**Background**

A company that runs outdoor dinosaur trails builds and services its own moving figures. It needs a raptor that visitors can walk up to and touch, about 60 a year. The figure stands in mid-stride, is 3.5 m long along its back, and comes alive when someone approaches.

**Goals**

- The neck nods through at least 20°, the head turns through 35°, the jaw opens 20°, the eyes blink and the arms swing through 20°.
- The tail's tip sweeps at least 0.35 m to each side. The tail should look supple, not like a pole.
- The hide is closed from snout to tail, apart from mouth and eyes.
- The show starts when a visitor is within 5 m.

**Constraints**

- Figure on its base: at most 3.3 m long in plan, 2.4 m high and 130 kg. Base with its connections: at most 1.4 × 1.0 m. It is lifted with slings and stands on a concrete slab.
- Supply: an outdoor 230 V socket; 200 W in normal running. No mains voltage may enter the figure. Equipment beside it must pass as scenery, at most 0.9 m high.
- Staff can stop all motion with one button.
- Outdoor use in rain, −25 to 45 °C.
- Side wind of 25 m/s, taken as 570 N at the hips.
- Visitors: 150 N down or sideways anywhere on the tail, and 300 N hanging on a hand. Neither may damage a drive.
- The mouth may not close on a hand with more than 50 N.
- The electronics are reached without cutting the hide. Any motor can be changed on site.
- The maker is a figure workshop that works in steel and foam. It has no hard production tools, and no sculptor free to carve each figure.

## Design

## What the loads ask for

A hand that grips the tail's last 120 mm pushes 1.48 m behind the pivot and makes 150 × 1.48 = 222 N m. A child on a hand, 0.42 m ahead of the shoulder, makes 300 × 0.42 = 127 N m. Moving the limbs takes far less. So the drives are sized for motion, and the visitors' loads go into steel.

The wind makes 570 × 0.96 = 547 N m about the ground. A figure of about 100 kg resists with only 981 × 0.32 = 314 N m about its outer rail. It must be anchored, so the base gets four M12 tabs.

Stretched flat, a 3.5 m animal breaks the 3.3 m limit. With the neck upright it takes about 2.9 m in plan.

## Choices that shape the figure

| Question | Chosen | Alternative, and why it loses |
|---|---|---|
| Structure | Welded tube skeleton with rod hoops | A load-bearing fibreglass shell needs metal at every pivot anyway, and hides the drives |
| Motion | Worm gearmotor, crank and rocker | Linear actuators reverse at each stroke and need end switches; a failed switch overruns |
| Visitor loads on arms and tail | Friction clutch, then steel stops | A rigid lever passes 222 × 30/114 = 58 N m to a worm gear that bears 18 N m for a moment |
| Tail | One driven section, two sprung ones | A rigid tail looks like a pole; motors further out add mass and cables |
| Hide | Moulded foam halves | Carving 60 a year needs the sculptor we lack |
| Joints of the hide | Soft silicone sleeves | Open gaps show, and let rain in |

## Six drives that cannot overrun

Each motor turns one way, and crank and lever set the swing: sin(half swing) = crank/lever. The linkage is taken to pass 85% of the motor's torque. Limb masses are estimates.

| Axis | Crank / lever, mm | Swing | Rated at joint | Needed |
|---|---|---|---|---|
| Neck | 25 / 118 | ±12° | 0.85 × 9 × 4.72 = 36 N m | 10 kg × 9.81 × 0.15 m = 15 N m |
| Head | 18 / 52 | ±20° | 0.85 × 3.5 × 2.89 = 8.6 N m | half or more, to twist its sleeve |
| Jaw | 12 / 54 | 25° | 0.85 × 1.8 × 4.5 = 6.9 N m | 3.1 N m against its spring, up to 5.2 N m with initial tension |
| Eyelids | 6 / 11.5 | 60° | 0.85 × 0.28 × 1.92 = 0.46 N m | friction only |
| Arms | 20 / 95 | ±12° | 0.85 × 4 × 4.75 = 16 N m | 5.5 kg × 9.81 × 0.2 m = 11 N m |
| Tail | 30 / 114 | ±15° | 0.85 × 9 × 3.8 = 29 N m | 8.7 kg m² × 0.66 rad/s² = 6 N m |

The worms hold the pose, so there are no brakes. Neck, arms and tail turn on 20 mm shafts in sealed flange bearings. The head has two sealed 15 mm ball bearings under a lever whose wide eye keeps rain off them.

## When a visitor pushes

The tail's clutch slips at 55 N m and the arms' at 30 N m. Their worms then see 14.5 and 6.3 N m, against 18 and 8 N m for a moment. The limb turns on to stops 3° beyond its travel, and the next stroke centres it again.

- **Tail stops:** the arm meets a 16 mm bar 66 mm out, so 222/0.066 = 3.4 kN. The bar's moment is 39 N m, or 98 MPa. At the two sprung joints a steel tang meets the inside of the tube ahead after 8°. It bears 144/0.0685 = 2.1 kN at the first joint and 70/0.05 = 1.4 kN at the second, which bends the tangs to 105 and 117 MPa.
- **Tail under a downward hand:** the tubes step from 40 to 30 to 20 mm. From the hand alone they see 46, 76 and 94 MPa. The first 10 mm hinge pin is worked hardest: 3.3 kN × 5.8 mm on 98 mm³ gives 195 MPa.
- **Arm:** 127 N m on a 25 × 2.5 mm tube (906 mm³) is 140 MPa. Two 6 mm spring pins lead it through the 20 mm shaft to the stop. Each sees 127/0.02 = 6.4 kN in both its shear planes, about half its strength.
- **Legs:** if one 40 × 40 × 3 leg took all the wind, 570 × 0.88 = 502 N m on 4,800 mm³ is 105 MPa.

The jaw needs another answer. Its slotted link only pulls it open; a spring shuts it. The 24 mm slot equals the crank's full stroke, so the motor runs on if a hand holds the jaw open. At full gape the spring gives about 98 N on a 32 mm arm, or 3.1 N m. That is about 30 N at the rear teeth. The close-wound coils' initial tension comes on top and must be specified; the 50 N limit leaves room for 64 N of it.

## A hide that moves

Foam halves part along the body's middle plane and are glued to hoops and frame. Their scales flatten toward the parting so that they leave the mould. At the five spine joints the foam is gapped, and a 2 mm sleeve lies flush over it, bonded only at its hems. The sleeves are Shore A 10; a harder grade would overload the head's drive. Neoprene webs close the shoulders. Mouth and eyes admit rain, so the motors are IP65 and throat, belly and tail have drains.

## Materials and processes at 60 a year

| Family | Material | Process | What it asks of the shape |
|---|---|---|---|
| Frame, legs, base | S235 square tube | sawn, welded, painted | straight runs with mitres |
| Brackets, levers, flanges | S235 plate, 4 to 8 mm | laser-cut; supply stand and rock anchors also bent | flat outlines; tapped or reamed after welding where needed |
| Hoops | S235 rod, 6 mm | bent | one rod forms ring and spoke |
| Shafts | C45 | faced, drilled, ground or turned | plain diameters, cross pins; steps on the head's only |
| Jaw and eyelid links | phosphor bronze | laser-cut | flat; they run on steel pins |
| Hide, base cover, rocks, ridge over the lead | polyurethane foam | moulded | halves with draft, open hollows |
| Sleeves | silicone | moulded | even 2 mm wall |
| Claws, teeth, eyes, lids | resin | printed | sockets for steel tangs or axles; teeth in rows on a strip |

Motors, bearings, clutches, rod ends, connectors and the supply are bought. Foam and silicone can be cast in resin moulds, taken from masters milled to the model, so no hard tools are needed.

## Power stays under the rock

The 230 V supply stands under a hollow rock with a screwed door, and only 24 V enters the figure. At rated load the motors take 6.85 A and the speaker 1 A: 7.85 × 24 = 188 W. The stop button on the rock opens the motor relay and holds the controller in reset.

Between rock and base the lead lies in the groove of a foam ridge, 0.3 m wide, which is bonded to the slab. To unplug the figure, that bond is cut.

The harness enters behind the left heel and climbs behind the leg post, through notches in the flanges. Large motors have their own leads from the board. One multicore serves a splitter on the neck, with slack at the pivots.

## Building and servicing

Weld and paint the frames. Fit the trunk's bearings, motors and board, then neck, head and tail. Glue on the body's foam and draw on the sleeves. Arms, legs and base follow; the leg hides close over the bolted flanges. Last come the slab anchors, supply, rocks and the ridge over the lead.

A zipped belly hatch, 210 × 140 mm, opens on to the board. For a motor, the seam over it is slit and glued again.

## Check against the brief

| Target | Verdict |
|---|---|
| 3.5 m along the back | Met as a nominal size: 3.47 m over the back's curve |
| Neck, head, jaw, arms, blink | Met by geometry: 24°, 40°, 25°, 24°, 60°; the head's drive against its sleeve is to be tested |
| Tail sweep 0.35 m | Met: 1.54 m × sin 15° = 0.40 m |
| Supple tail | To be tested: 8° of bend takes 1.7 N m at the first sprung joint, and the sweep may give less; then softer springs must go in |
| Closed hide | Met, apart from small drain holes underneath |
| Start within 5 m | Met only within the sensor's 90° view, which reaches 7 m; missed from other sides. More sensors must watch these; their number and places have to be worked out |
| Plan 3.3 m, height 2.4 m | Met: about 2.9 and 2.15 m |
| Base 1.4 × 1.0 m | Met: 1.23 × 0.82 m with the plug |
| 130 kg | To be weighed; estimated at 100 kg |
| Slings; concrete slab | Slings missed: two loops and two lugs, too low for a safe lift; what replaces them is to be proof-loaded. Slab: four M12 anchors |
| 200 W | Not shown: 188 W at rated load leaves 12 W for the supply's losses. It must be over 94% efficient there, or the show must run fewer drives at once; to be measured |
| No mains in the figure; one stop button | Met |
| Scenery 0.9 m high | Height met: 0.79 m. Disguise met in part: the tail hides the stop button from the figure's right only. The lead's conduit would lie bare for nearly 0.5 m, where visitors could trip over it, so a foam ridge covers it. The ridge is 100 mm high at the base and 62 mm at the rock, and its sides slope at 40° to 27°; it must still be stepped over, so visitors must be kept out of that gap or the lead sunk into the slab: the buyer has to choose. Its roof is 20 mm of foam, 5 mm above the lead's plug: whether they bear a visitor's tread is to be tested |
| Rain, −25 to 45 °C | To be tested |
| Wind, tail and hand loads | Met for tubes, bars and tangs: at most 140 MPa in the sums above, against 235 MPa for S235. Not shown for the first hinge pin: the tail's weight adds to its 195 MPa, and its steel has no grade yet; both must be settled. Welds to be proof-loaded |
| Mouth 50 N | Met by calculation at the teeth: 30 N before initial tension; higher nearer the hinge, so to be measured there. Missed within at least 3.1/50 = 0.062 m of the hinge: a soft web with a drain must close the mouth from cheek to cheek out to the rear teeth, and the spring be tested against it |
| Electronics without cutting | Met for the board; missed for the neck's splitter and the head's two park switches, which lie behind glued seams. The splitter must move into the trunk, within reach of the belly hatch, and a zip must replace the glue along the head's crown; reach and rain are to be tested |
| Motor change on site | Met, but it costs a cut and reglued seam |

Weak spots that stay open:

- The head's sleeve uses much of its drive's torque. If the test overloads the drive, the sleeve must be thinner.
- The neck has no clutch. A push of about 110 N at the top of the head takes its worm to the momentary limit. Its lever needs a clutch like the tail's.
- All motors at their peak, with the speaker, draw 14.7 A through a 15 A fuse. The controller must stagger their starts, or the fuse be resized for 45 °C.

The gravest: the lifting points lie below the centre of gravity, so the slings need a spreader above the back, and even then the figure can tip over. Eyes on the trunk's upper tubes, above that centre, must replace them; their strength, and plugs for their openings in the hide, have to be worked out.

The model that follows has the ridge over the lead but none of the other changes yet, and all of those hold up its release. May the stop button stay behind the tail, or must staff find it at once from the figure's right too?

design.py (build123d, millimetres) builds the pieces and their assembly, and ends with product, the parts list, where each made piece names the folder of its shop programs. Its other words: bodies: what moves as one, the first standing still; joins: how the copies of a body hold; joints: a tree, each at 0 in the pose drawn; stops: copies that meet at the end of a range; loops: pins that close a linkage; springs: their two ends; cables: drawn only; order: each copy with the way it comes from, and how far; show: about six seconds of the product at work; stands: false if it is held, hung or bolted down; mounted: what a wall, door or bench holds; slings: cloth or cord fast to two bodies; bends: pressed aside as the other moves; yearly: how many are made in a year; spec: the ratings, loads, sizes and flows of such a product; drives: what moves each axis. Part 1 of 5:

FILE: design.py
"""Outdoor animatronic raptor: a welded steel skeleton, six crank-and-rocker drives on 24 V, and a scaled foam hide."""
import math
import random
from bisect import bisect
from collections import defaultdict, namedtuple
from contextlib import contextmanager
from functools import cache
from itertools import accumulate, pairwise
from statistics import fmean

from build123d import *


RIGHT, LEFT = -1, 1
SIDES = (RIGHT, LEFT)
X, Y, Z = Vector(1, 0, 0), Vector(0, 1, 0), Vector(0, 0, 1)
STANDING = (Align.CENTER, Align.CENTER, Align.MIN)
HANGING = (Align.CENTER, Align.CENTER, Align.MAX)

# ---------------------------------------------------------------- stock and standards
BOX_40, BOX_30, BOX_25, BOX_20 = ({"type": "box", "w": w, "h": w, "wall": wall, "r": 1.5 * wall} for w, wall in ((40, 3), (30, 2), (25, 2), (20, 2)))
SQUARE_40, SQUARE_35, SQUARE_30, SQUARE_25, SQUARE_20 = ({"type": "rect", "w": w, "h": w} for w in (40, 35, 30, 25, 20))
THIN, CHEEK, JAW_PLATE, THICK = 4, 5, 6, 8  # steel plate
SLIP = 0.3  # play of a tube or hub in the laser-cut hole that it is welded into
LEAD_IN, SMALL_EDGE, SHAFT_EDGE = 0.5, 0.3, 1  # chamfers
PITCH = {3: 0.5, 4: 0.7, 5: 0.8, 6: 1, 8: 1.25, 10: 1.5, 12: 1.75, 16: 1.5, 20: 1.5, 24: 1.5, 40: 1.5}
CLEAR = {3: 3.4, 4: 4.5, 5: 5.5, 6: 6.6, 8: 9, 10: 11, 12: 14}  # ISO 273
CAP_HEAD = {3: (5.5, 2.5), 4: (7, 3), 5: (8.5, 4), 6: (10, 5), 8: (13, 6), 10: (16, 8)}  # ISO 4762: head, key

# ---------------------------------------------------------------- axes
HIP, TRUNK_SLOPE = (-70, 960), 27
NECK_PIVOT, NECK_LEAN, NECK_LENGTH = (630, 139), 12, 380  # the pivot along and above the trunk's axis
SHOULDER = (505, 5)  # along and above the trunk's axis
HEAD_TURN = 12
JAW_PIVOT, SNOUT_RISE = (350, 1850), 31
EYE, EYE_APART, EYE_R = (125, 88), 124, 18  # along and above the mouth
TAIL_PIVOT = (-440, 885)
TAIL_LENGTHS, TAIL_SLOPES = (533, 495, 450), (13, 8, 4)
NECK_SWING, HEAD_SWING, JAW_GAPE, BLINK, ARM_SWING, TAIL_SWING, TRAIL_SWING = 12, 20, 25, 60, 12, 15, 8

# ---------------------------------------------------------------- base and legs
RAIL_LENGTH, RAIL_Y = 1126, 300
CROSS_X = (-530, -250, 30, 280, 530)
ANCHOR_X, ANCHOR_TAB = (-170, 400), (60, 50)  # for four M12 anchors
LOOP_X, LOOP_R, LOOP_LEG, LOOP_ROD = (-385, 470), 32, 40, 8
LUG_X, LUG, LUG_EYE = (-230, 470), (96, 68), 26  # lifting eyes on the far rail, across from the loops
LEG_Y, LEG_SPLAY = 165, 7
FLANGE, FLANGE_BOLTS, FLANGE_NOTCH, HARNESS_BEHIND = 100, 72, 22, 31
WELD_NUT, WELD_NUT_HEIGHT, WELD_NUT_THREAD = 17, 8, 10  # DIN 928 M10
FLANGE_TOP = {RIGHT: 200, LEFT: 80}
FLANGE_TURN = {RIGHT: 71, LEFT: 90}  # so that a straight driver passes the ankle
SOLE = {RIGHT: 220, LEFT: 96}
POST = {RIGHT: [HIP, (95, 765), (-100, 490), (30, 290)], LEFT: [HIP, (-195, 620), (-530, 372)]}  # hip, knee, ankle, ball of the foot
POST_LAP = 45  # of the thigh tube past the hip
SENSOR, SENSOR_TOP = (RAIL_LENGTH / 2 + SQUARE_30["w"] / 2, -305), 230
SENSOR_SEAT, SENSOR_SOCKET, SENSOR_SPIGOT = 64, 40, (14, 20)  # the stalk is plugged in with its lead, aimed, and held by a set screw
INLET, EARTH_ASIDE = (-430, 58), 32  # x and z of the connector on the far rail, and the earth screw beside it
INLET_STUB, INLET_HOLE, INLET_FLAT, INLET_CAP, LEAD_PLUG, ADAPTOR, TOOTHED_WASHER = 36, 24, 11, 50, 56, 32, 0.5

# ---------------------------------------------------------------- trunk frame
FRAME_Y, UPPER, LOWER, FRAME_END = 50, 160, -35, 420
CHEEK_Y = FRAME_Y + BOX_30["w"] / 2 + CHEEK  # outer face
STERN_X, STERN_TOP, STRUT_AT = -150, 1125, (130, 266)
CHEEK_NOSE = [(420, -50), (466, -80), (498, -80), (528, -54), (548, 25), (600, 58), (672, 62), (662, 198), (630, 204), (590, 148), (480, 148), (420, 175)]
CHEEK_BACK = {RIGHT: 285, LEFT: 180}
DRIVER_WINDOW, DRIVER_HOLE, CHEEK_CLIP = 80, 24, (530, 112)
CLIP_BORE, CLIP_LEVEL, CLIP_REACH, CLIP_TAB = 8, 6, 12, 2  # P-clip: the cable above the plate, and its screw beside it
MAIN_SHAFT, SHAFT_PLAY, SHAFT_HOLE, SHAFT_PIN = 20, 0.04, 36, 6
NECK_HUB, TAIL_HUB, TAIL_HUB_Z, ARM_HUB, ARM_HUB_PIN, STOP_HUB_LEVEL = 61, 66, -15, 38, 10, 37
LEVER_WIDTH, STOP_RADIUS, STOP_PIN, STOP_LENGTH, BUFFER, BUFFER_LENGTH, OVERRUN = 26, 65, 12, 62, 18, 16, 3
STOP_ARM, STOP_ARM_INSET, STOP_BAR, STOP_BAR_RADIUS, ARM_STOP_ANGLE = 30, 3, 16, 70, 215  # the stops that bear a push once a clutch has slipped
TAIL_FORK_Z, OUTRIGGER_Z, OUTRIGGER_GAP = 6, 85, 40
TAIL_PLATE_OUTLINE = [(-34, -25), (-16, -88), (22, -88), (92, -30), (92, 22), (14, 60), (-14, 60), (-34, 25)]
SPLITTER, SPLITTER_Z, SPLITTER_LEVEL, SPLITTER_PITCH, SPLITTER_EAR = (44, 90, 26), 172, 17, 18, 24
SMALL_SOCKET, SMALL_PLUG = 7, 26  # lengths of a keyed M8 connector, IEC 61076-2-104
SPRING_V, SPRING_ARM = 56, 85  # the neck spring above the trunk's axis, and its place on the lever
JUNCTION, JUNCTION_U, JUNCTION_WALL, JUNCTION_EARS = (170, 110, 52), 287, 3, (190, 70)
BOARD_THICK, BOARD_HOLE, BOARD_CORNER = 1.6, 3.2, 3
BOARD, BOARD_HOLES, BOARD_STAND, LID_SCREWS = (140, 86), (130, 76), 8, (158, 98)
PLUG_Y, PLUG_PITCH, PLUG_TOP = 35, 3.96, 10  # the board's motor plugs, JST VH
SUPPLY_PITCH, SUPPLY_TOP = 7.2, 16  # and its supply plug, XT60
MOTOR_PLUGS = {"TAIL": (1, 0), "ARM": (2, 0), "NECK": (3, 0), "HEAD": (4, -20), "JAW": (4, -3), "LID": (4, 14)}  # gland, and how far aside of it
SITE_PLUG, PARK_PLUG, SIGNAL_PITCH, SIGNAL_TOP = (-64.5, -30), (64.8, 23.5), 2.5, 6  # first pins of its signal plugs, JST XH

# ---------------------------------------------------------------- neck, head, arms and tail frames
BEAM_RAKE, DECK_Z = 8, 300
DECK_OUTLINE = [(-32, -28), (8, -68), (76, -68), (76, 24), (20, 32), (-32, 28)]
HOUSING, HOUSING_LENGTH, HOUSING_LIP, HOUSING_THROAT, STAY_LEVEL = 40, 45, 3, 27, -37
BALL_BORE, BALL_OUTSIDE, BALL_WIDTH, BALL_RIM, BALL_PRESS = 15, 32, 9, 20.4, 0.02  # bearing 6002-2RS, pressed into a seat N7 with retaining compound
HEAD_STEM, HEAD_SEAT, HEAD_STEM_LENGTH, RAIN_CAP, SKULL_PLATE = 25, 20, 56, 48, 76
CLIP_RING, CLIP_GROOVE, CLIP_OUTSIDE, CLIP_THICK, CLIP_LAND = 4, 12, 23, 1.3, 3  # the ring under the bearings, and retaining washer DIN 6799 12
KEEL, KEEL_Y, KEEL_CLIP, GROMMET = 6, -8.5, (4, -38), (8, 25, 16)
YOKE_BACK, YOKE_SLOT, YOKE_GAP, YOKE_TOP = 14, 30, 42, 43
KEEL_OUTLINE = [(20, -16), (24, 4), (YOKE_SLOT, 20), (YOKE_SLOT, YOKE_TOP), (YOKE_GAP, YOKE_TOP), (YOKE_GAP, 106), (83, 106), (83, 122), (24, 120), (-44, 88), (-70, 24)]
JAW_BOSS, JAW_BOSS_LENGTH, JAW_FORK = 20, 36, 39
JAW_ROD, JAW_ROD_Z, JAW_ROD_FROM, JAW_ROD_TO, JAW_SPLINT = 8, -22, 50, 228, 180
JAW_SLOT, JAW_SPRING_X, JAW_SPRING_FITTED, HOOK_HOLE, HOOK_INSET = 24, -4, 102, 5, 6  # the spring stands clear of the link's overrun
SNOUT_ROD_Z, SNOUT_HALF, SNOUT_TO, RIDGE_ROD, RIDGE_Z = 40, 24, 290, 6, 127
EYE_SETBACK, EYE_AXLE, EYE_PRESS, LID_GAP, LID_WALL, LID_OPEN, LID_SPAN = 38, 4, 0.02, 0.6, 1.6, 28, 95
ARM_Y, ARM_TUBE, ARM_WALL, ARM_BEND = 166, 25, 2.5, 50
ARM_BONE = [(518, 975), (685, 1032)]  # elbow and wrist
HINGE_PIN, HINGE_HOLE, BUSH, BUSH_FLANGE, BUSH_LENGTH = 10, 10.1, 12, 18, 7
TANGS = [{"type": "rect", "w": w, "h": h} for w, h in ((15, 30), (12, 20))]
HINGE_GAP, LUG_REACH, TAIL_SPRING_Y = 22, 58, (42, 28)
HOOP_ROD, HOOP_BEND = 6, 12
Spring = namedtuple("Spring", "wire outer coils free")
TAIL_SPRING, TAIL_SPRING_FITTED, NECK_SPRING, JAW_SPRING = Spring(2, 14, 24, 76), 90, Spring(2, 16, 55, 140), Spring(2, 14, 29, 80)

# ---------------------------------------------------------------- drives
WIPER_PCD, WIPER_BOSS, WIPER_SHAFT, WIPER_OFFSET = 50.8, 22, 12, 38  # the usual wiper-motor face: three M6
KEY, KEY_LENGTH, KEY_EDGE, KEY_DEPTH, KEYWAY_TO = 4, 16, 0.2, 2.5, 7.8  # DIN 6885
CRANK_HUB, CRANK_SPIGOT, CRANK_FROM, CRANK_SEAT = 28, 20, 9, 21  # heights above the motor's face
SLEEVE, EYE_BALL, ROD_END = 3, 12, 36  # rod end M8, ISO 12240-4
SMALL_SLEEVE, SMALL_BALL, MALE_END, FEMALE_END = 4, 8, 33, 27  # rod ends M5, ISO 12240-4
LINK_LEVEL = CRANK_SEAT + THICK + SLEEVE + EYE_BALL / 2
CLUTCH, CLUTCH_BOSS, CLUTCH_SPIGOT, CLUTCH_NUT = 58, 35, 40, 50  # friction torque limiter, size 01
CLUTCH_PIN, CLUTCH_FLANGE, CLUTCH_SEAT, CLUTCH_LENGTH = 7, 14, 22, 45  # from the end of its boss
CLUTCH_SLIPS = {"Tail": 55, "Arm": 30}  # N m at the joint, under what the worm gear gives for a moment
Worm = namedtuple("Worm", "length width height end can can_length shaft out flat boss holes screw")
WORM_58 = Worm(58, 40, 33, 18, 31.5, 52, 8, 17, 7, 13, [(x, y) for x in (-35, 13) for y in (-15, 15)], 4)
WORM_46 = Worm(46, 32, 25, 14.5, 24.4, 31, 6, 14, 5.5, 10, [(x, y) for x in (-25, 8) for y in (-9, 9)], 3)
SMALL_CRANK_FROM, SMALL_CRANK_EYE, SHOULDER_D, SHOULDER_L, FLAT_LINK, EYE_PLAY = 9, 22, 5, 6, 5, 0.03
SMALL_CRANK_NOSE, JAW_LOBE, PARK_SWITCH, PARK_GAP = 14, 20.5, 12, 2.5
JAW_MAGNET_SEAT = 1.5  # the park magnet stands proud of the mild steel crank, which would short-circuit a sunk one
LID_CRANK, LID_CRANK_FROM, LID_CRANK_LENGTH, LID_LINK, LID_PIN, LID_EYE, LID_PIN_GRIP = 20, 7.5, 7, 1.5, 3, 3.1, 4
UNIT_LENGTH, UNIT_WIDTH, UNIT_BOLTS, UNIT_EAR, UNIT_HEIGHT, UNIT_GRUB, UNIT_RIM = 113, 60, 90, 12, 33.3, 28.5, 28.2  # UCFL204

# ---------------------------------------------------------------- the sculpture
# A row is one section in side view: back x, back z, belly x, belly z, half width, fullness (2 is an ellipse).
# A swell is a muscle, tendon or hollow on it: from (x, z), to (x, z), spread, height[, distance from the parting].
# A fold zone: first row, last row, start and end of its way round (0 back, 1 belly), depth.
BODY_ROWS = [
    (-1978, 668, -1978, 646, 10, 2), (-1965, 682, -1963, 631, 24, 2), (-1935, 693, -1930, 625, 33, 2),
    (-1880, 707, -1874, 621, 40, 2), (-1770, 723, -1762, 620, 47, 2), (-1640, 745, -1630, 622, 56, 2),
    (-1460, 771, -1442, 626, 66, 2), (-1305, 793, -1287, 632, 73, 2), (-1130, 830, -1105, 646, 83, 2),
    (-980, 866, -942, 668, 92, 2), (-830, 908, -785, 693, 100, 2), (-680, 962, -615, 715, 116, 2),
    (-489, 1042, -400, 718, 150, 2), (-388, 1094, -280, 702, 167, 2.1), (-271, 1158, -150, 694, 178, 2.1),
    (-146, 1225, -10, 747, 188, 2.1), (-17, 1295, 140, 838, 198, 2.1), (100, 1360, 290, 938, 195, 2.2),
    (195, 1388, 418, 1030, 178, 2.3), (255, 1392, 508, 1128, 158, 2.3), (285, 1392, 546, 1250, 140, 2.2),
    (303, 1403, 549, 1365, 126, 2.1), (309, 1440, 549, 1450, 118, 2), (298, 1510, 538, 1548, 113, 2),
    (260, 1610, 509, 1658, 114, 2), (218, 1714, 485, 1771, 120, 2)]
BODY_SWELLS = [
    ((-560, 960), (-230, 1075), 34, 13), ((-230, 1075), (130, 1255), 36, 14), ((130, 1255), (320, 1285), 34, 16),  # loin and shoulder blade
    ((70, 1150), (230, 1190), 55, -15), ((-40, 1130), (130, 985), 26, 10), ((-380, 900), (-270, 930), 50, -10),  # flank and haunch
    ((120, 1130), (200, 985), 15, 7), ((175, 1160), (255, 1020), 15, 7), ((230, 1190), (300, 1060), 15, 6),  # ribs
    ((-640, 880), (-400, 800), 13, -8), ((-590, 915), (-370, 850), 13, -8), ((-690, 840), (-450, 760), 13, -7),  # creases at the tail's root
    ((-1800, 680), (-1300, 735), 16, 4), ((-1300, 735), (-720, 870), 20, 5),  # tail tendon
    ((330, 1715), (470, 1500), 13, 9), ((400, 1735), (505, 1540), 12, 9), ((505, 1540), (520, 1300), 13, 6),  # neck tendons
    ((345, 1620), (385, 1440), 22, -8), ((292, 1705), (345, 1450), 11, 6)]
BODY_FOLDS = [(22.6, 25, 0, 0.33, 13), (10.3, 11.8, 0.6, 1, 4), (18.6, 25, 0.84, 1, 3)]
BODY_CREST = (13, 20, 7)  # the row of raised scales along the back: first row, last row, height
HEAD_ROWS = [
    BODY_ROWS[-1], (203, 1790, 489, 1786, 117, 2), (206, 1868, 500, 1800, 112, 2.1),
    (243, 1935, 515, 1817, 105, 2.3), (298, 1990, 534, 1842, 99, 2.7), (365, 2032, 557, 1874, 90, 3),
    (445, 2064, 590, 1915, 76, 3), (520, 2095, 624, 1957, 62, 3), (580, 2119, 650, 1993, 55, 2.8),
    (618, 2118, 665, 2022, 44, 2.6), (645, 2098, 670, 2043, 28, 2.3), (659, 2078, 667, 2061, 9, 2)]
HEAD_SWELLS = [
    ((335, 1965), (362, 2008), 14, 13, 66), ((385, 2026), (450, 2044), 15, 15, 54),  # brow
    ((404, 1986), (420, 1994), 30, -5), ((480, 2022), (535, 2050), 22, -9),  # orbit, and the hollow before it
    ((345, 1912), (460, 1966), 16, 8), ((345, 1850), (385, 1835), 36, 15), ((400, 1830), (600, 1965), 17, 5),  # cheekbone, jowl, jawbone
    ((592, 2082), (606, 2086), 19, 8), ((592, 2082), (606, 2086), 9, -15),  # nostril
    ((285, 1850), (298, 1905), 24, -13), ((262, 1730), (255, 1880), 11, 6), ((300, 1800), (335, 1745), 13, 7)]  # ear and tendons
HEAD_FOLDS = [(0, 3.3, 0, 0.28, 12)]
RIGHT_LEG_ROWS = [
    (-165, 1050, -105, 1068, 12, 2), (-215, 1000, -40, 1050, 62, 1.9), (-215, 915, 50, 992, 98, 2),
    (-150, 830, 135, 920, 104, 2.1), (-75, 782, 195, 832, 96, 2.1), (-50, 755, 214, 752, 86, 2.1),
    (-58, 712, 170, 675, 78, 2.1), (-82, 640, 85, 608, 66, 2), (-122, 582, 2, 548, 54, 2),
    (-180, 512, -22, 505, 54, 2.1), (-172, 448, -16, 462, 52, 2.1), (-120, 375, 18, 400, 50, 2.2),
    (-76, 300, 85, 335, 60, 2.4), (-60, 255, 140, 275, 72, 2.8), (-52, 200, 164, 200, 76, 3)]
RIGHT_LEG_SWELLS = [
    ((-110, 960), (110, 810), 55, 14), ((-150, 875), (10, 790), 18, -9), ((165, 790), (175, 745), 32, 10),
    ((50, 720), (-30, 620), 38, 12), ((-100, 600), (-140, 510), 14, -7), ((-105, 490), (-100, 480), 26, 10), ((-80, 440), (60, 290), 14, 7)]
LEFT_LEG_ROWS = [
    (-135, 1072, -75, 1078, 12, 2), (-200, 1025, -5, 1045, 62, 1.9), (-240, 930, 55, 950, 98, 2),
    (-262, 820, 35, 820, 104, 2.1), (-292, 725, -40, 700, 94, 2.1), (-306, 640, -108, 605, 82, 2.1),
    (-345, 602, -152, 535, 74, 2.1), (-418, 554, -275, 460, 66, 2), (-485, 482, -385, 405, 52, 2),
    (-560, 422, -448, 368, 50, 2.1), (-594, 380, -468, 338, 52, 2.1), (-598, 310, -482, 285, 50, 2.2),
    (-620, 225, -485, 225, 56, 2.4), (-626, 165, -450, 170, 68, 2.8), (-604, 76, -426, 76, 72, 3)]
LEFT_LEG_SWELLS = [
    ((-90, 960), (-150, 700), 55, 14), ((-270, 580), (-390, 490), 36, 11), ((-530, 385), (-525, 375), 24, 9),
    ((-572, 350), (-595, 200), 12, 9), ((-545, 330), (-560, 200), 12, -10), ((-515, 330), (-525, 200), 12, 8)]
ANKLE_FOLDS = [(8, 9.6, 0.25, 1, 3)]
ARM_ROWS = [
    (328, 1254, 358, 1270, 8, 1.8), (303, 1218, 408, 1266, 36, 1.8), (312, 1152, 455, 1208, 56, 1.9),
    (368, 1070, 480, 1118, 50, 2), (440, 985, 514, 1062, 43, 2), (520, 917, 537, 1048, 45, 2),
    (588, 924, 570, 1052, 46, 2), (650, 958, 625, 1068, 41, 2), (705, 992, 692, 1086, 33, 2.2),
    (745, 992, 760, 1078, 30, 2.4), (775, 1000, 800, 1052, 22, 2.2), (790, 1012, 800, 1032, 9, 2)]
ARM_SWELLS = [((375, 1200), (440, 1080), 34, 9), ((545, 1000), (640, 1020), 28, 8), ((490, 1040), (520, 975), 13, -7)]
# Digits: the knuckles (x, z, radius) from the root to the claw.
FINGERS = [[(755, 1052, 20), (800, 1040, 21), (835, 1010, 17), (856, 975, 15)],
           [(745, 1030, 19), (778, 1008, 19), (800, 985, 16), (812, 962, 14)],
           [(715, 1030, 18), (722, 1000, 18), (722, 980, 15), (721, 962, 14)]]
TOES = {RIGHT: [[(70, 6, 36), (150, 8, 34), (215, 10, 28), (255, 10, 30), (290, 10, 19)], [(60, -34, 30), (130, -46, 29), (190, -54, 24), (222, -56, 26), (250, -58, 19)],
                [(60, 36, 30), (130, 56, 30), (178, 62, 30), (208, 64, 16)]],
        LEFT: [[(50, 0, 34), (100, 4, 32), (140, 8, 28), (168, 10, 29), (192, 12, 19)], [(40, 34, 28), (85, 46, 27), (118, 52, 24), (140, 54, 25), (160, 56, 19)],
               [(40, -34, 30), (85, -52, 30), (122, -58, 30), (150, -60, 16)]]}  # in plan, from the post; the last bears the sickle claw
TOE_HEIGHT, TOE_CLAW_Z, SICKLE_Z = 1.9, 17, 64
TINE, TINE_THICK, CLAW_TANG, TANG_END, TOE_PLATE_Z, TOE_FORK = 12, 6, 26, 8, 18, 36  # the steel in fingers and toes, which runs on into each claw
CLAW_GLUE = 0.4  # epoxy on each flat of a tang
SCALE_RISE, LEG_DRAFT = 0.3, 0.1  # shares of a scale's radius, and of a section's depth
TAIL_SCALE, TRUNK_SCALE, NECK_SCALE, HEAD_SCALE, LIMB_SCALE, DIGIT_SCALE = 28, 32, 20, 17, 31, 26

# ---------------------------------------------------------------- joints of the hide
# The skin is closed from the snout to the tip of the tail. Over each joint it is a scaled sleeve of soft silicone on stretch mesh, which lies flush
# on a land of the foam; only its hems are bonded, with silicone adhesive, and under it the foam is gapped so that it can bend.
SLEEVE_WALL, FOAM_GAP, GAP_SPARE, STAVES = 2, 4, 2, 24
SLEEVE_SHORE = 10  # Shore A, platinum-cure skin silicone: a harder sleeve overloads the head's drive
SLEEVE_ROWS = {"Tail tip": (5.72, 6.32), "Tail middle": (8.65, 9.35), "Tail root": (11.55, 12.8), "Neck": (20.4, 23), "Head": (23.6, 25)}
NECK_GAP_Z, NECK_HOLE, TWIST = 62, 202, (250, 356)  # above the neck's pivot: the gap, and the length of skin that turns with the head
WEB, WEB_FREE, WEB_THICK = 100, 72, 1  # a neoprene web closes each shoulder round its shaft
LIP_LINE, JOWL, JAW_BACK, LIP_GAP = [(0, 0), (50, 0), (90, 3), (130, 8), (170, 10), (215, 8), (270, 3), (320, -1), (420, -4)], 14, -36, 4
THROAT = [(0, 112), (32, 109), (54, 102), (96, 89), (124, 75), (146, 58), (161, 40), (169, 19), (170, -2)]  # radius and half width of the throat, over which the jaw slides
JAW_RELIEFS = [(-20, 36, 150), (94, 118, 72), (110, 158, 37)]  # from, to, half width: no feather edges in the jaw
FLANK_ROWS, INSTEP_ROWS, SADDLE = (12.5, 18), (11.5, 14), 1.5
TOE_ROOT, INSTEP_HALF, LEAST_WALL = {RIGHT: 92, LEFT: 66}, 52, 4
SHOULDER_SEAT, SHOULDER_ROUND, KNEE_SEAM = 146, 84, 630
HATCH, HATCH_TOP, HATCH_ROWS, DRAIN_X = (210, 140), -100, (15.4, 18.2), (-255, -190)
TAIL_DRAINS = (-440, -425, -68)  # at the low end of the hollow in each length
ZIP, ZIP_TAPE, ZIP_THICK, ZIP_SUNK, ZIP_SLIDER = 8, 12, 2, 3.5, (24, 9)
SKULL_ROOM, SKULL_ROOM_HALF = [(-92, -60), (-76, 26), (-48, 92), (22, 124), (88, 126), (88, 14), (60, 0), (116, -40), (116, -82), (84, -98), (-60, -112)], 39
THROAT_DAM, THROAT_DRAIN = [(10, -66), (22, -66), (38, -94), (92, -94), (92, -150), (24, -112)], (36, -89, 38)  # rain in the mouth leaves by the throat: x, z, fall
EYE_ROOM = [(0, 32), (34, 32), (40, 68), (71, 70), (73, 88), (71, 105), (30, 113), (13, 135), (0, 135)]
GUM_LINE, GUM_DEPTH, GUM = [(96, 70), (170, 58), (250, 47), (305, 38), (332, 25), (343, 8)], 18, 4
TOOTH, TOOTH_THICK, TOOTH_LENGTH, TOOTH_TIP, TEETH, TOOTH_INSET, TOOTH_STRIP = 11, 6, 19, 0.35, 12, 7, 3  # teeth a side in each jaw
TONGUE_ROWS = [(104, 26, 13), (150, 30, 17), (220, 23, 15), (275, 14, 10), (296, 5, 5)]  # x, half width, height

# ---------------------------------------------------------------- rocks: rings of corners (x, y), each at its height
COVER = [(z, [(-x, -y), (x, -y), (x, y), (-x, y)]) for z, x, y in ((0, 612, 364), (56, 606, 358), (74, 598, 351), (80, 580, 334), (80, 260, 12))]
BOULDER = [(50, [(-78, -300), (-40, -349), (250, -349), (312, -310), (316, -170), (240, -120), (-20, -130), (-76, -190)]),
           (165, [(-70, -300), (-34, -345), (256, -345), (308, -306), (310, -180), (236, -134), (-16, -146), (-70, -196)]),
           (SOLE[RIGHT], [(-60, -300), (-26, -340), (260, -341), (304, -304), (304, -190), (232, -152), (-12, -166), (-60, -204)])]
HEEL_MOUND = [(60, [(-607, 170), (-480, 150), (-330, 170), (-250, 250), (-270, 357), (-607, 357)]),
              (SOLE[LEFT], [(-604, 200), (-480, 178), (-356, 184), (-284, 256), (-296, 354), (-604, 354)])]
KNOLLS = [(-90, 100, 48, 30), (-325, -115, 42, 24), (-480, -95, 62, 20), (-420, 30, 52, 14), (400, 40, 80, 16), (130, 150, 70, 12)]  # x, y, radius, height
# A cleft in a rock's face: from, to, width, depth.
BOULDER_CLEFTS = [((-22, -348, 100), (84, -342, 212), 34, 14), ((52, -349, 96), (140, -343, 206), 24, 10), ((128, -349, 98), (252, -342, 208), 38, 16), ((-56, -326, 104), (-40, -326, 214), 20, 10)]
ROCK_CLEFTS = [((-280, -268, 10), (-277, -219, 560), 30, 10), ((268, -321, 70), (222, -239, 540), 18, 10), ((-236, -214, 742), (214, -203, 736), 34, 9)]
SMALL_ROCK_HOLLOW = ([(-96, -190, 30), (200, -176, 30), (194, -158, 202), (-100, -170, 202)], [(-70, -154, 70), (170, -144, 70), (172, -128, 186), (-82, -136, 186)])  # its mouth and its floor
LARGE_ROCK_AT, SMALL_ROCK_AT = Pos(-800, 1230, 0) * Rot(0, 0, -14), Pos(860, 620, 0) * Rot(0, 0, 2)
LARGE_ROCK = [(0, [(-440, -170), (-390, -268), (-285, -268), (-262, -318), (292, -322), (352, -186), (335, 250), (-420, 255)]),
              (560, [(-418, -145), (-372, -225), (-282, -218), (-255, -252), (240, -236), (288, -140), (262, 205), (-385, 210)]),
              (665, [(-385, -125), (-340, -185), (-278, -190), (-248, -226), (228, -215), (272, -130), (250, 195), (-345, 195)]),
              (690, [(-335, -115), (-305, -172), (-275, -186), (-246, -220), (224, -210), (266, -126), (245, 185), (-310, 180)]),
              (760, [(-318, -100), (-292, -165), (-262, -182), (-225, -212), (210, -200), (245, -115), (228, 165), (-285, 160)]),
              (785, [(-220, -50), (-205, -95), (-185, -120), (-160, -140), (150, -135), (190, -70), (180, 105), (-195, 105)])]
SMALL_ROCK = [(0, [(-245, 30), (-120, -175), (60, -178), (225, -160), (235, 110), (-150, 200)]),
              (215, [(-215, 36), (-112, -158), (55, -162), (208, -148), (215, 100), (-130, 178)]),
              (305, [(-196, 48), (-150, 20), (-30, 10), (90, 20), (100, 90), (-118, 160)])]
ROCK_FOOT, ROCK_WALL, ROCK_DOOR = (-420, -215, 44, 150), 28, (340, 460, 40)  # the wall, and the door in the large rock's back (width, height, lean of its sides)
RATING_PLATE, RATING_X, ANCHOR_PLUG = (64, 44), 470, 36
DOOR_AT, DOOR_LAP, DOOR_FRAME, DOOR_SHEET, DOOR_GAP = Pos(0, 259, 1) * Rot(4.5, 0, 0) * Rot(90, 180, 0), 18, 3, 2, 14
DOOR_SCREWS, SOUND_HOLES = (50, 400), (8, 14, 3)  # heights of the screws; diameter, pitch and rings of the holes before the speaker
STOP_AT, STOP_PLATE, STOP_LEAD = Pos(150, -229, 630) * Rot(78, 0, 0), (104, 72), 12  # on the rock's face toward the figure, where the tail hides it
ROCK_ANCHOR, ROCK_ANCHOR_HOLE = (50, 110, 100), 80  # width, height and foot of the angles that are bonded into the rocks
LARGE_ROCK_ANCHORS = [Pos(286, 20) * Rot(0, 0, 90), Pos(-376, 20) * Rot(0, 0, -90)]  # their feet point inward
SMALL_ROCK_ANCHORS = [Pos(x, y) * Rot(0, 0, -13) for x, y in ((-70, 130), (100, 90))]  # their feet pass under the back wall
ROCK_NOTCH, CONDUIT = 245, 25  # where the lead goes in under the large rock
LEAD_RIDGE = [(-430, 370, 90, 100), (-430, 455, 90, 100), (-458, 536, 112, 84), (-616, 743, 108, 64), (-639, 850, 76, 62)]  # over the lead, from base to rock: x, y, way, height
LEAD_RIDGE_HALF, LEAD_GROOVE_HALF, LEAD_ROOF = (150, 30), (46, 34), 20  # half widths at foot and top, and the foam over the groove
STAND_AT, MAINS_AT = LARGE_ROCK_AT * Pos(0, 40, 0), LARGE_ROCK_AT * Pos(-40, 330, 0)
STAND_WIDTH, STAND_HEIGHT, STAND_FOOT, STAND_SHEET, STAND_BEND, STAND_CORNER = 300, 420, 130, 4, 4, 8
STAND_ANCHORS, STAND_EARTH = [(-110, 100), (110, 100)], (60, 40)
STAND_UNITS = {"Power supply": ((0, 130), (276, 90)), "Terminal box": ((-90, 350), (88, 50)), "Fuse holder": ((-90, 255), (44, 26)), "Speaker": ((65, 315), (140, 120))}  # middle and screw grid


# ---------------------------------------------------------------- layout
def polar(r, degrees):
    return Vector(r, 0).rotate(Axis.Z, degrees)


def bearing_of(v):
    return math.degrees(math.atan2(v.Y, v.X))


def spot(frame, *point):
    """A point of a frame, seen from outside it."""
    return (frame * Pos(Vector(*point))).position


def way_of(frame, way):
    return spot(frame, way) - frame.position


def side_view(frame=Location(), y=0):
    """The frame's x and z as a drawing plane, whose normal is the frame's -y."""
    return frame * Pos(0, y, 0) * Rot(90, 0, 0)


def end_view(frame, x=0):
    """The frame's y and z as a drawing plane, whose normal is the frame's x."""
    return frame * Plane.YZ.offset(x).location


def xz(point, y=0):
    return Vector(point[0], y, point[1])


FLIP = Rot(180, 0, 0)
TRUNK = Pos(xz(HIP)) * Rot(0, -TRUNK_SLOPE, 0)
NECK = Pos(spot(TRUNK, xz(NECK_PIVOT))) * Rot(0, -NECK_LEAN, 0)
BEAM = NECK * Rot(0, BEAM_RAKE, 0)
HEAD = NECK * Rot(0, 0, HEAD_TURN)
HEAD_POSE = HEAD * NECK.inverse()  # carries the head from straight ahead to where it stands
MOUTH_AHEAD = Pos(xz(JAW_PIVOT)) * Rot(0, -SNOUT_RISE, 0)
MOUTH = HEAD_POSE * MOUTH_AHEAD
EYE_PLATE_X = EYE[0] - EYE_SETBACK - THIN
EYES = end_view(MOUTH, EYE_PLATE_X) * Pos(0, EYE[1])
ARM_PIVOT = spot(TRUNK, xz(SHOULDER))
TAIL = Pos(xz(TAIL_PIVOT))
TAIL_FORK = TAIL * Pos(0, 0, TAIL_FORK_Z)  # midway between the tail's bearings
SPINE = [TAIL * Rot(0, -TAIL_SLOPES[0], 0)]  # each tail section runs from its frame along -x
TAIL_HINGE = []
for k in (0, 1):
    TAIL_HINGE.append(SPINE[k] * Pos(-TAIL_LENGTHS[k], 0, 0))
    SPINE.append(TAIL_HINGE[k] * Rot(0, TAIL_SLOPES[k] - TAIL_SLOPES[k + 1], 0))
TAIL_TUBES, KNUCKLES = (BOX_40, BOX_30, BOX_20), (SQUARE_25, SQUARE_20)
LEG = {s: Pos(0, s * LEG_Y, HIP[1]) * Rot(s * LEG_SPLAY, 0, 0) * Pos(0, 0, -HIP[1]) for s in SIDES}
POST_POINTS = {s: [*map(xz, POST[s]), Vector(POST[s][-1][0], 0, HIP[1] - (HIP[1] - FLANGE_TOP[s]) / math.cos(math.radians(LEG_SPLAY)))] for s in SIDES}
FOOT = {s: Pos(spot(LEG[s], POST_POINTS[s][-1])) * Rot(0, 0, FLANGE_TURN[s]) for s in SIDES}  # on top of the foot flange
HIP_FACE = {s: LEG[s] * Plane(xz(HIP, -s * BOX_40["w"] / 2), x_dir=xz(POST[s][1]) - xz(HIP), z_dir=Y * s).location for s in SIDES}
FLANGE_HOLES = [(x * FLANGE_BOLTS / 2, y * FLANGE_BOLTS / 2) for x in SIDES for y in SIDES]


class Linkage:
    """A crank and rocker in the plane of a frame whose z is the joint's axis. One turn of the crank rocks the lever
    there and back, through a little more than the joint's range; turned is how far the lever stands off its middle."""

    def __init__(self, frame, motor, crank, lever, side, turned=0, elbow=1):
        self.frame, self.motor, self.crank, self.lever = frame, Vector(motor), crank, lever
        height = math.sqrt(lever ** 2 - crank ** 2)
        self.link = round(math.sqrt(self.motor.length ** 2 - height ** 2), 1)
        self.lever_angle = bearing_of(self.motor) + side * math.degrees(math.acos(height / self.motor.length)) + turned
        self.tip = polar(lever, self.lever_angle)
        self.crank_angle = self.corner(self.motor, crank, self.tip, elbow)
        self.pin = self.motor + polar(crank, self.crank_angle)
        self.link_angle = bearing_of(self.tip - self.pin)

    def corner(self, centre, radius, other, elbow):
        """The angle of an arm about centre whose end lies one link from the other point."""
        span = (other - centre).length
        return bearing_of(other - centre) + elbow * math.degrees(math.acos((radius ** 2 + span ** 2 - self.link ** 2) / (2 * radius * span)))

    def at(self, point=(0, 0), level=0, angle=0):
        return self.frame * Pos(Vector(point) + Z * level) * Rot(0, 0, angle)


def stop_places(angle, swing, radius, widths):
    """Two pins that an arm meets a little past its swing; widths: of the arm and one pin together."""
    aside = swing + OVERRUN + math.degrees(math.asin(widths / 2 / radius))
    return [polar(radius, angle + s * aside) for s in SIDES]


NECK_MOTOR, ARM_MOTOR, MOTOR_ANGLE = Vector(350, 80), Vector(220, 100), {"Neck": 180, "Arm": 0, "Tail": 0}  # staggered, so that a straight driver reaches their screws
NECK_DRIVE = Linkage(side_view(TRUNK) * Pos(NECK_PIVOT), NECK_MOTOR - Vector(NECK_PIVOT), 25, 118, 1)
ARM_DRIVE = Linkage(side_view(TRUNK) * Pos(SHOULDER), ARM_MOTOR - Vector(SHOULDER), 20, 95, -1, 0, -1)
TAIL_DRIVE = Linkage(TAIL * Pos(0, 0, 13), (225, WIPER_OFFSET + 3), 30, 114, -1, 0, -1)
HEAD_DRIVE = Linkage(NECK * Pos(0, 0, DECK_Z), (54, -45), 18, 52, 1, HEAD_TURN, -1)
JAW_DRIVE = Linkage(side_view(MOUTH, KEEL_Y), (-23, 65), 12, 54, 1, JAW_GAPE / 2)
LID_DRIVE = Linkage(EYES * Pos(-EYE_APART / 2, 0), (EYE_APART / 2, 0), 6, 11.5, 1, -BLINK / 2)
LEFT_HORN = LID_DRIVE.corner(X * EYE_APART, LID_DRIVE.lever, LID_DRIVE.pin, 1)  # it points down, so the lids turn opposite ways
NECK_STOPS = stop_places(NECK_DRIVE.lever_angle, NECK_SWING, STOP_RADIUS, LEVER_WIDTH + BUFFER)
ARM_STOPS = stop_places(ARM_STOP_ANGLE, ARM_SWING, STOP_BAR_RADIUS, STOP_ARM + STOP_BAR)
TAIL_STOPS = stop_places(TAIL_DRIVE.lever_angle, TAIL_SWING, STOP_BAR_RADIUS, STOP_ARM + STOP_BAR)
JAW_MOTOR_ANGLE = 90 + NECK_LEAN - SNOUT_RISE
PARK_REACH = PARK_GAP + PARK_SWITCH / 2  # from a crank's rim to its park switch's screws
JAW_PARK = JAW_DRIVE.at(JAW_DRIVE.motor, KEEL, 0) * Pos(JAW_LOBE + PARK_REACH, 0)
LID_PARK = EYES * Pos(0, 0, THIN) * Rot(0, 0, 90) * Pos(LID_CRANK / 2 + PARK_REACH, 0)
PARK_SCREWS = [(0, -6), (0, 6)]
CHEEK_CLIP_AT = side_view(TRUNK, -CHEEK_Y) * Pos(CHEEK_CLIP) * Rot(0, 0, 90)
KEEL_CLIP_AT = JAW_DRIVE.at(KEEL_CLIP) * Rot(0, 180, 0)


class Member:
    """A sawn length from a to b in a frame; cuts are the normals of its end faces, and across is the way of its width."""

    def __init__(self, section, frame, a, b, cuts=(None, None), across=Y):
        a, b = Vector(a), Vector(b)
        along = (b - a).normalized()
        own = Plane(a, x_dir=along, z_dir=along.cross(across)).location
        self.section, self.length, self.at = section, (b - a).length, frame * own
        self.cuts = [X if n is None else way_of(own.inverse(), n * math.copysign(1, n.dot(along))) for n in cuts]


def post(side):
    """The mitred tubes of a leg, from the hip down."""
    points = POST_POINTS[side]
    ways = [(b - a).normalized() for a, b in pairwise(points)]
    cuts = [None, *(a + b for a, b in pairwise(ways)), way_of(LEG[side].inverse(), Z)]
    points = [points[0] - ways[0] * POST_LAP, *points[1:]]
    return [Member(BOX_40, LEG[side], a, b, ends) for (a, b), ends in zip(pairwise(points), pairwise(cuts))]


def longeron(v):
    upright = way_of(TRUNK.inverse(), X)
    return Member(BOX_30, TRUNK, ((STERN_X + HALF_30 - HIP[0] - v * upright.Z) / upright.X, 0, v), (FRAME_END, 0, v), (upright, None))


def tail_tube(k):
    """A tail section's tube, from the face that it is welded to."""
    joint, face = (TAIL, SQUARE_40["w"] / 2) if k == 0 else (TAIL_HINGE[k - 1], KNUCKLES[k - 1]["w"] / 2 + THIN)
    normal = way_of(SPINE[k].inverse() * joint, X)
    return Member(TAIL_TUBES[k], SPINE[k], X * (-face / normal.X), X * (HINGE_GAP * (k < 2) - TAIL_LENGTHS[k]), (normal, None))


HALF_30, BASE_TOP = BOX_30["w"] / 2, BOX_40["h"]
POSTS = {s: post(s) for s in SIDES}
UPPER_LONGERON, LOWER_LONGERON = longeron(UPPER), longeron(LOWER)
HIP_HALF = LEG_Y - (BOX_40["w"] / 2 + 2 * THICK) / math.cos(math.radians(LEG_SPLAY))
HIP_TUBE = Member(BOX_40, TRUNK, Y * -HIP_HALF, Y * HIP_HALF, [way_of(TRUNK.inverse() * LEG[s], Y) for s in SIDES], -X)
STERN_POST = Member(BOX_30, Location(), (STERN_X, 0, TAIL_FORK.position.Z - OUTRIGGER_Z - HALF_30), (STERN_X, 0, STERN_TOP))
OUTRIGGER = Member(BOX_30, TAIL_FORK, X * OUTRIGGER_GAP, X * (STERN_X - HALF_30 - TAIL_PIVOT[0]))
STRUT = Member(BOX_30, TRUNK, Z * (LOWER + HALF_30), Z * (UPPER - HALF_30))
NECK_BEAM = Member(BOX_25, BEAM, Z * (SQUARE_35["w"] / 2), Z * (DECK_Z / math.cos(math.radians(BEAM_RAKE))), (None, way_of(Rot(0, -BEAM_RAKE, 0), Z)))
TAIL_SPINES = [tail_tube(k) for k in range(3)]
TIE_LENGTH = 2 * (FRAME_Y - HALF_30)
SPRING_LUG_U = NECK_PIVOT[0] + round(polar(SPRING_ARM, NECK_DRIVE.lever_angle).X)
NECK_SPRING_FITTED = SPRING_LUG_U - FRAME_END - THIN
SKULL_Z = DECK_Z + THIN + HEAD_STEM_LENGTH
KEEL_FOOT = [spot(MOUTH.inverse() * HEAD, s * 32, 0, SKULL_Z + THICK) for s in SIDES]
JAW_SPRING_Y = -(JAW_FORK + JAW_PLATE) / 2
JAW_SPRING_AT = HEAD * Pos(JAW_SPRING_X, JAW_SPRING_Y, SKULL_Z + THICK)
JAW_EAR = side_view(MOUTH).inverse() * side_view(JAW_SPRING_AT * Pos(0, -JAW_SPRING_Y, JAW_SPRING_FITTED))  # where the spring hooks on the jaw lever
RIDGE = Member({"type": "round", "d": RIDGE_ROD}, MOUTH, (EYE_PLATE_X + THIN, 0, RIDGE_Z), (SNOUT_TO + SNOUT_HALF + 4, 0, SNOUT_ROD_Z + 6.1), (X, None))


class Cage:
    """Hoops along a frame's x, tied by straight stringers. first and last: the outside of the end hoops (low, high, half width).
    Each hoop ends in a spoke, which is welded to a face that lies spoke from the middle, down to foot; angles count from the top."""

    def __init__(self, frame, hoops, first, last, angles):
        self.frame, self.hoops, self.first, self.last, self.angles = frame, hoops, first, last, angles
        self.ends = (hoops[0][0], hoops[-1][0])
        self.stringer_length = 10 * round(abs(self.ends[1] - self.ends[0]) / 10) + 30

    def oval(self, x):
        share = (x - self.ends[0]) / (self.ends[1] - self.ends[0])
        return [a + (b - a) * share for a, b in zip(self.first, self.last)]

    def hoop_at(self, k):
        x, spoke, foot = self.hoops[k]
        return self.frame * Plane((x, -spoke - HOOP_ROD / 2, foot), x_dir=Z, z_dir=X).location

    def hoop_moves(self, k):
        x, spoke, foot = self.hoops[k]
        low, high, half = self.oval(x)
        r, straight = half - HOOP_ROD / 2, high - low - 2 * half
        past = math.degrees(math.asin((spoke + HOOP_ROD / 2 + HOOP_BEND) / (r - HOOP_BEND)))
        rise = high - half + (r - HOOP_BEND) * math.cos(math.radians(past)) - foot
        return [rise, (90 + past, HOOP_BEND), (90 - past, r), straight, (180, r), straight, (90 + past - math.degrees((HOOP_BEND + HOOP_ROD) / r), r)]

    def stringer_at(self, angle):
        out = Vector(0, -math.sin(math.radians(angle)), math.cos(math.radians(angle)))
        a, b = (Vector(x, 0, high - half if out.Z > 0 else low + half) + out * (half - HOOP_ROD / 2) for x in self.ends for low, high, half in [self.oval(x)])
        along = (b - a).normalized()
        inward = along.cross(out.cross(X)).normalized()
        inward *= -math.copysign(HOOP_ROD, inward.dot(out))
        return self.frame * Plane((a + b) / 2 + inward - along * (self.stringer_length / 2), x_dir=along, z_dir=inward).location


TRUNK_CAGE = Cage(TRUNK, [(-120, 65, -95), (85, 65, -50), (172, 65, -50), (402, CHEEK_Y, 140)], (-168, 240, 146), (-138, 234, 146), (55, 135, -135, -55))
ROOT_CAGE = Cage(SPINE[0], [(x, 20, -20) for x in (-90, -190, -290, -390)], (-112, 112, 96), (-78, 78, 66), (70, 180, -70))
MIDDLE_CAGE = Cage(SPINE[1], [(x, 15, -15) for x in (-60, -160, -260, -360)], (-74, 74, 62), (-56, 56, 48), (80, 180, -80))
NECK_CAGE = Cage(BEAM * Rot(0, -90, 0), [(x, 12.5, -12) for x in (160, 194, 228)], (-92, 84, 84), (-84, 100, 86), (65, 145, -145, -65))


def arm_moves():
    """The arm tube from its hub: straight, the elbow's bend, straight."""
    elbow, wrist = (Vector(p) for p in ARM_BONE)
    upper, fore = elbow - Vector(ARM_PIVOT.X, ARM_PIVOT.Z), wrist - elbow
    bend = round(bearing_of(fore) - bearing_of(upper))
    lost = ARM_BEND * math.tan(math.radians(bend / 2))
    return bearing_of(upper), [round(upper.length - lost - SQUARE_35["w"] / 2), (bend, ARM_BEND), round(fore.length - lost)]


ARM_HANG, ARM_MOVES = arm_moves()
ARM_ROOT = side_view(Pos(ARM_PIVOT)) * Rot(0, 0, ARM_HANG)
WRIST = ARM_ROOT * Pos(SQUARE_35["w"] / 2 + ARM_MOVES[0], ARM_BEND) * Rot(0, 0, ARM_MOVES[1][0]) * Pos(ARM_MOVES[2], -ARM_BEND, -TINE_THICK / 2)
JAW_HALF = JAW_FORK / 2 + JAW_PLATE + JAW_ROD / 2
LOOP_MOVES = [LOOP_LEG, (180, LOOP_R), LOOP_LEG]
JAW_MOVES = [JAW_ROD_TO - JAW_ROD_FROM, (180, JAW_HALF), JAW_ROD_TO - JAW_ROD_FROM]
SNOUT_MOVES = [SNOUT_TO - EYE_PLATE_X - THIN, (180, SNOUT_HALF), SNOUT_TO - EYE_PLATE_X - THIN]


# ---------------------------------------------------------------- features that many pieces share
def sawn(section, length, cuts=(X, X)):
    """A length of stock along x, from 0."""
    with BuildPart() as bar:
        with BuildSketch(Plane.YZ.offset(-50)):
            if section["type"] == "round":
                Circle(section["d"] / 2)
            elif section["type"] == "rect":
                Rectangle(section["w"], section["h"])
            else:
                RectangleRounded(section["w"], section["h"], section["r"])
                offset(amount=-section["wall"], mode=Mode.SUBTRACT)
        extrude(amount=length + 100)
        split(bisect_by=Plane((0, 0, 0), z_dir=cuts[0]), keep=Keep.TOP)
        split(bisect_by=Plane((length, 0, 0), z_dir=cuts[1]), keep=Keep.BOTTOM)
    return bar.part


def member(m):
    return sawn(m.section, m.length, m.cuts)


def rod(d, length):
    return sawn({"type": "round", "d": d}, length)


def hub(section, length, bore, pin=None, pin_z=0):
    """Square bar about z, reamed through, with a hole along x for a spring pin."""
    with BuildPart() as block:
        Box(section["w"], section["h"], length)
        with Locations(Pos(0, 0, length / 2), FLIP * Pos(0, 0, length / 2)):
            CounterSinkHole(bore / 2, bore / 2 + LEAD_IN, counter_sink_angle=90)
        if pin:
            with Locations((0, 0, pin_z)):
                Cylinder(pin / 2, section["w"], rotation=(0, 90, 0), mode=Mode.SUBTRACT)
    return block.part


def hole(point, d):
    point = Vector(point)
    return point.X, point.Y, d


def oblong(x0, x1, y0, y1):
    return [(x0, y0), (x1, y0), (x1, y1), (x0, y1)]


def plate(outline, thickness, holes=(), radius=5, sharp=(), window=None):
    """A flat piece on z = 0. Its corners are rounded, but for those listed as sharp; window is a tube that passes through its origin."""
    with BuildPart() as flat:
        with BuildSketch() as face:
            Polygon(*outline, align=None)
            fillet([v for v in face.vertices() if all(math.dist((v.X, v.Y), outline[k]) > 0.01 for k in sharp)], radius)
            for x, y, d in holes:
                with Locations((x, y)):
                    Circle(d / 2, mode=Mode.SUBTRACT)
            if window:
                RectangleRounded(window["w"] + SLIP, window["h"] + SLIP, window["r"], mode=Mode.SUBTRACT)
        extrude(amount=thickness)
    return flat.part


def lever(length, width, eye, thickness, tip, bore=None, square=None, turn=0, slot=0):
    """A flat arm along x: an eye at the origin with a round bore or a square one, and at its tip a hole, or a slot that runs back from there."""
    with BuildPart() as arm:
        with BuildSketch():
            SlotCenterPoint((length / 2, 0), (length, 0), width)
            if eye > width:
                Circle(eye / 2)
            if square:
                Rectangle(square["w"] + SLIP, square["h"] + SLIP, rotation=turn, mode=Mode.SUBTRACT)
            else:
                Circle(bore / 2, mode=Mode.SUBTRACT)
            if slot:
                SlotCenterPoint((length - slot / 2, 0), (length, 0), tip, mode=Mode.SUBTRACT)
            elif tip:
                with Locations((length, 0)):
                    Circle(tip / 2, mode=Mode.SUBTRACT)
        extrude(amount=thickness)
    return arm.part


def turned(steps, bores=(), edge=LEAD_IN):
    """A round piece standing on z = 0: steps (diameter, length) upward, bores (diameter, depth) from the top, ends chamfered."""
    top, outline = 0, [(0, 0)]
    for d, length in steps:
        outline += [(d / 2, top), (d / 2, top + length)]
        top += length
    with BuildPart() as part:
        with BuildSketch(Plane.XZ) as half:
            Polygon(*outline, (0, top), align=None)
            if edge:
                chamfer([v for v in half.vertices() if v.X > 0 and min(v.Y, top - v.Y) < 1e-6], edge)
        revolve(axis=Axis.Z)
        for d, depth in bores:
            with Locations((0, 0, top)):
                Cylinder(d / 2, depth, align=HANGING, mode=Mode.SUBTRACT)
    return part.part


def drilled(blank, *holes):
    """A blank with further holes: (mouth, way, diameter, depth)."""
    with BuildPart() as part:
        add(blank)
        for mouth, way, d, depth in holes:
            with Locations(Plane(mouth, z_dir=way)):
                Cylinder(d / 2, depth, align=STANDING, mode=Mode.SUBTRACT)
    return part.part


def drill_bit(mouth, way, d, depth):
    """A blind hole that ends in the drill's point."""
    with BuildPart() as bit:
        with BuildSketch(Plane.XZ):
            Polygon((0, 0), (d / 2, 0), (d / 2, depth), (0, depth + 0.3 * d), align=None)
        revolve(axis=Axis.Z)
    return Plane(mouth, z_dir=way) * bit.part


def bent(moves, d, wall=0):
    """Rod or tube from the origin along x: a number is a straight, (angle, radius) a bend to the left."""
    with BuildPart() as part:
        with BuildLine():
            at, way = Vector(), X
            for move in moves:
                run = JernArc(at, way, move[1], move[0]) if isinstance(move, tuple) else Line(at, at + way * move)
                at, way = run @ 1, run % 1
        with BuildSketch(Plane.YZ):
            Circle(d / 2)
            if wall:
                Circle(d / 2 - wall, mode=Mode.SUBTRACT)
        sweep()
    return part.part


def wiper_holes(centre, angle):
    return [hole(centre + polar(WIPER_PCD / 2, angle + a), CLEAR[6]) for a in (0, 120, 240)]


def worm_holes(worm, centre, angle):
    return [hole(centre, worm.boss + 1), *(hole(centre + Vector(p).rotate(Axis.Z, angle), CLEAR[worm.screw]) for p in worm.holes)]


def through(point, d, thickness):
    return Vector(point) + Z * thickness, -Z, d, thickness


def radial(r, angle, z, d, depth):
    return polar(r, angle) + Z * z, polar(-1, angle), d, depth

# Tapped holes: mouth, way, thread, depth.
TAPPED = {
    **{f"{name} crank": [through((drive.crank, 0), 8, THICK)] for name, drive in (("Neck", NECK_DRIVE), ("Arm", ARM_DRIVE), ("Tail", TAIL_DRIVE))},
    **{f"{name} lever": [through((drive.lever, 0), 8, THICK)] for name, drive in (("Neck", NECK_DRIVE), ("Arm", ARM_DRIVE), ("Tail", TAIL_DRIVE))},
    **{f"{name} crank": [through((drive.crank, 0), d, THICK), radial(SMALL_CRANK_EYE / 2, 180, THICK / 2, 4, 8)] for name, drive, d in (("Head", HEAD_DRIVE, 5), ("Jaw", JAW_DRIVE, 4))},
    "Crank hub": [radial(CRANK_HUB / 2, 180, 6, 6, 9.5)],
    "Eyelid crank": [radial(LID_CRANK / 2, 180, LID_CRANK_LENGTH / 2, 3, 8)],
    "Head lever": [through((HEAD_DRIVE.lever, 0), 5, THICK)],
    "Jaw lever": [through(JAW_DRIVE.tip, 4, JAW_PLATE)],
    "Skull keel": [through(spot(JAW_DRIVE.at(level=KEEL).inverse() * JAW_PARK, p), 3, KEEL) for p in PARK_SCREWS] + [through(Vector(KEEL_CLIP) - X * CLIP_REACH, 4, KEEL)],
    "Right cheek plate": [through(Vector(CHEEK_CLIP) + Y * CLIP_REACH, 4, CHEEK)],
    "Eye plate": [through(spot((EYES * Pos(0, 0, THIN)).inverse() * LID_PARK, p), 3, THIN) for p in PARK_SCREWS],
    "Box strap": [through((0, s * JUNCTION_EARS[1] / 2), 4, CHEEK) for s in SIDES],
    "Sensor socket": [radial(SQUARE_30["w"] / 2, 0, (SENSOR_SOCKET - SENSOR_SPIGOT[1]) / 2, 6, 9)],
    "Inlet plate": [through((EARTH_ASIDE, 0), 4, CHEEK)],
}
HOOK_HOLES = {"Jaw lever": through(spot(JAW_EAR, 0, HOOK_INSET), HOOK_HOLE, JAW_PLATE), "Skull plate": through((JAW_SPRING_X, JAW_SPRING_Y + 4), HOOK_HOLE, THICK)}
MAGNET_SEATS = {"Jaw crank": radial(JAW_LOBE, -JAW_DRIVE.crank_angle, THICK / 2, 3.1, JAW_MAGNET_SEAT),
                "Eyelid crank": radial(LID_CRANK / 2, 90 - LID_DRIVE.crank_angle, LID_CRANK_LENGTH / 2, 3.1, 2.5)}


# ---------------------------------------------------------------- base and legs
def make_base_rail():
    return sawn(BOX_40, RAIL_LENGTH)


def make_base_cross_tube():
    return sawn(BOX_40, 2 * RAIL_Y - BOX_40["w"])


def make_anchor_tab():
    width, reach = ANCHOR_TAB
    return plate(oblong(-width / 2, width / 2, 0, reach), THICK, [(0, reach - 22, CLEAR[12])], 12, sharp=(0, 1))


def make_lifting_loop():
    return bent(LOOP_MOVES, LOOP_ROD)


def make_lifting_lug():
    reach, high = LUG
    return plate([(0, 0), (reach, 0), (reach, high), (reach / 2, high), (0, BASE_TOP)], THICK, [(reach - LUG_EYE, high - LUG_EYE, LUG_EYE)], 18, sharp=(0, 4))


def make_sensor_socket():
    return drilled(hub(SQUARE_30, SENSOR_SOCKET, SENSOR_SPIGOT[0]), *TAPPED["Sensor socket"])


def make_inlet_stub():
    return sawn(BOX_40, INLET_STUB)


def flatted(low, high, play=0):
    """The socket's thread, whose flat keeps it from turning."""
    with BuildSketch() as face:
        Circle(INLET_HOLE / 2 + play)
        with Locations((0, INLET_FLAT + play)):
            Rectangle(INLET_HOLE, INLET_HOLE, align=(Align.CENTER, Align.MIN), mode=Mode.SUBTRACT)
    return slab(face.sketch, low, high)


def make_inlet_plate():
    return drilled(carved(plate(oblong(-24, 44, -19, 44), CHEEK), less=[flatted(0, CHEEK, 0.2)]), *TAPPED["Inlet plate"])


def make_right_pedestal():
    return sawn(BOX_40, FLANGE_TOP[RIGHT] - 2 * THICK - BASE_TOP)


def make_left_pedestal():
    return sawn(BOX_40, FLANGE_TOP[LEFT] - 2 * THICK - BASE_TOP)


def make_leg_flange():
    """The notch passes the harness, and is the match mark of a pair."""
    vent, edge, notch, floor = (0, 0, 12), FLANGE / 2, FLANGE_NOTCH / 2, HARNESS_BEHIND - 7
    outline = [(-edge, -edge), (edge, -edge), (edge, edge), (notch, edge), (notch, floor), (-notch, floor), (-notch, edge), (-edge, edge)]
    return plate(outline, THICK, [vent, *(hole(p, CLEAR[10]) for p in FLANGE_HOLES)], 10)


def make_right_thigh_tube():
    return member(POSTS[RIGHT][0])


def make_right_shin_tube():
    return member(POSTS[RIGHT][1])


def make_right_ankle_tube():
    return member(POSTS[RIGHT][2])


def make_right_foot_tube():
    return member(POSTS[RIGHT][3])


def make_left_thigh_tube():
    return member(POSTS[LEFT][0])


def make_left_shin_tube():
    return member(POSTS[LEFT][1])


def make_left_ankle_tube():
    return member(POSTS[LEFT][2])


# ---------------------------------------------------------------- trunk frame
def make_hip_tube():
    return member(HIP_TUBE)


def make_upper_longeron():
    return member(UPPER_LONGERON)


def make_lower_longeron():
    return member(LOWER_LONGERON)


def make_stern_post():
    return member(STERN_POST)


def make_frame_strut():
    return member(STRUT)


def make_frame_tie():
    return sawn(BOX_30, TIE_LENGTH)


def make_tail_outrigger():
    return member(OUTRIGGER)


def cheek(side, motor, angle, holes):
    """A side plate with the seats of a gearmotor, a neck bearing, an arm bearing and the arms' stop bars."""
    holes = [*holes, hole(motor, WIPER_BOSS + 1), *wiper_holes(motor, angle), *(hole(Vector(SHOULDER) + p, STOP_BAR + SLIP) for p in ARM_STOPS)]
    for centre, turn in ((NECK_PIVOT, 90 + NECK_LEAN - TRUNK_SLOPE), (SHOULDER, 90)):
        holes += [hole(centre, SHAFT_HOLE), *(hole(Vector(centre) + polar(s * UNIT_BOLTS / 2, turn), CLEAR[10]) for s in SIDES)]
    return plate([(CHEEK_BACK[side], LOWER - HALF_30), *CHEEK_NOSE, (CHEEK_BACK[side], UPPER + HALF_30)], CHEEK, holes, 10)
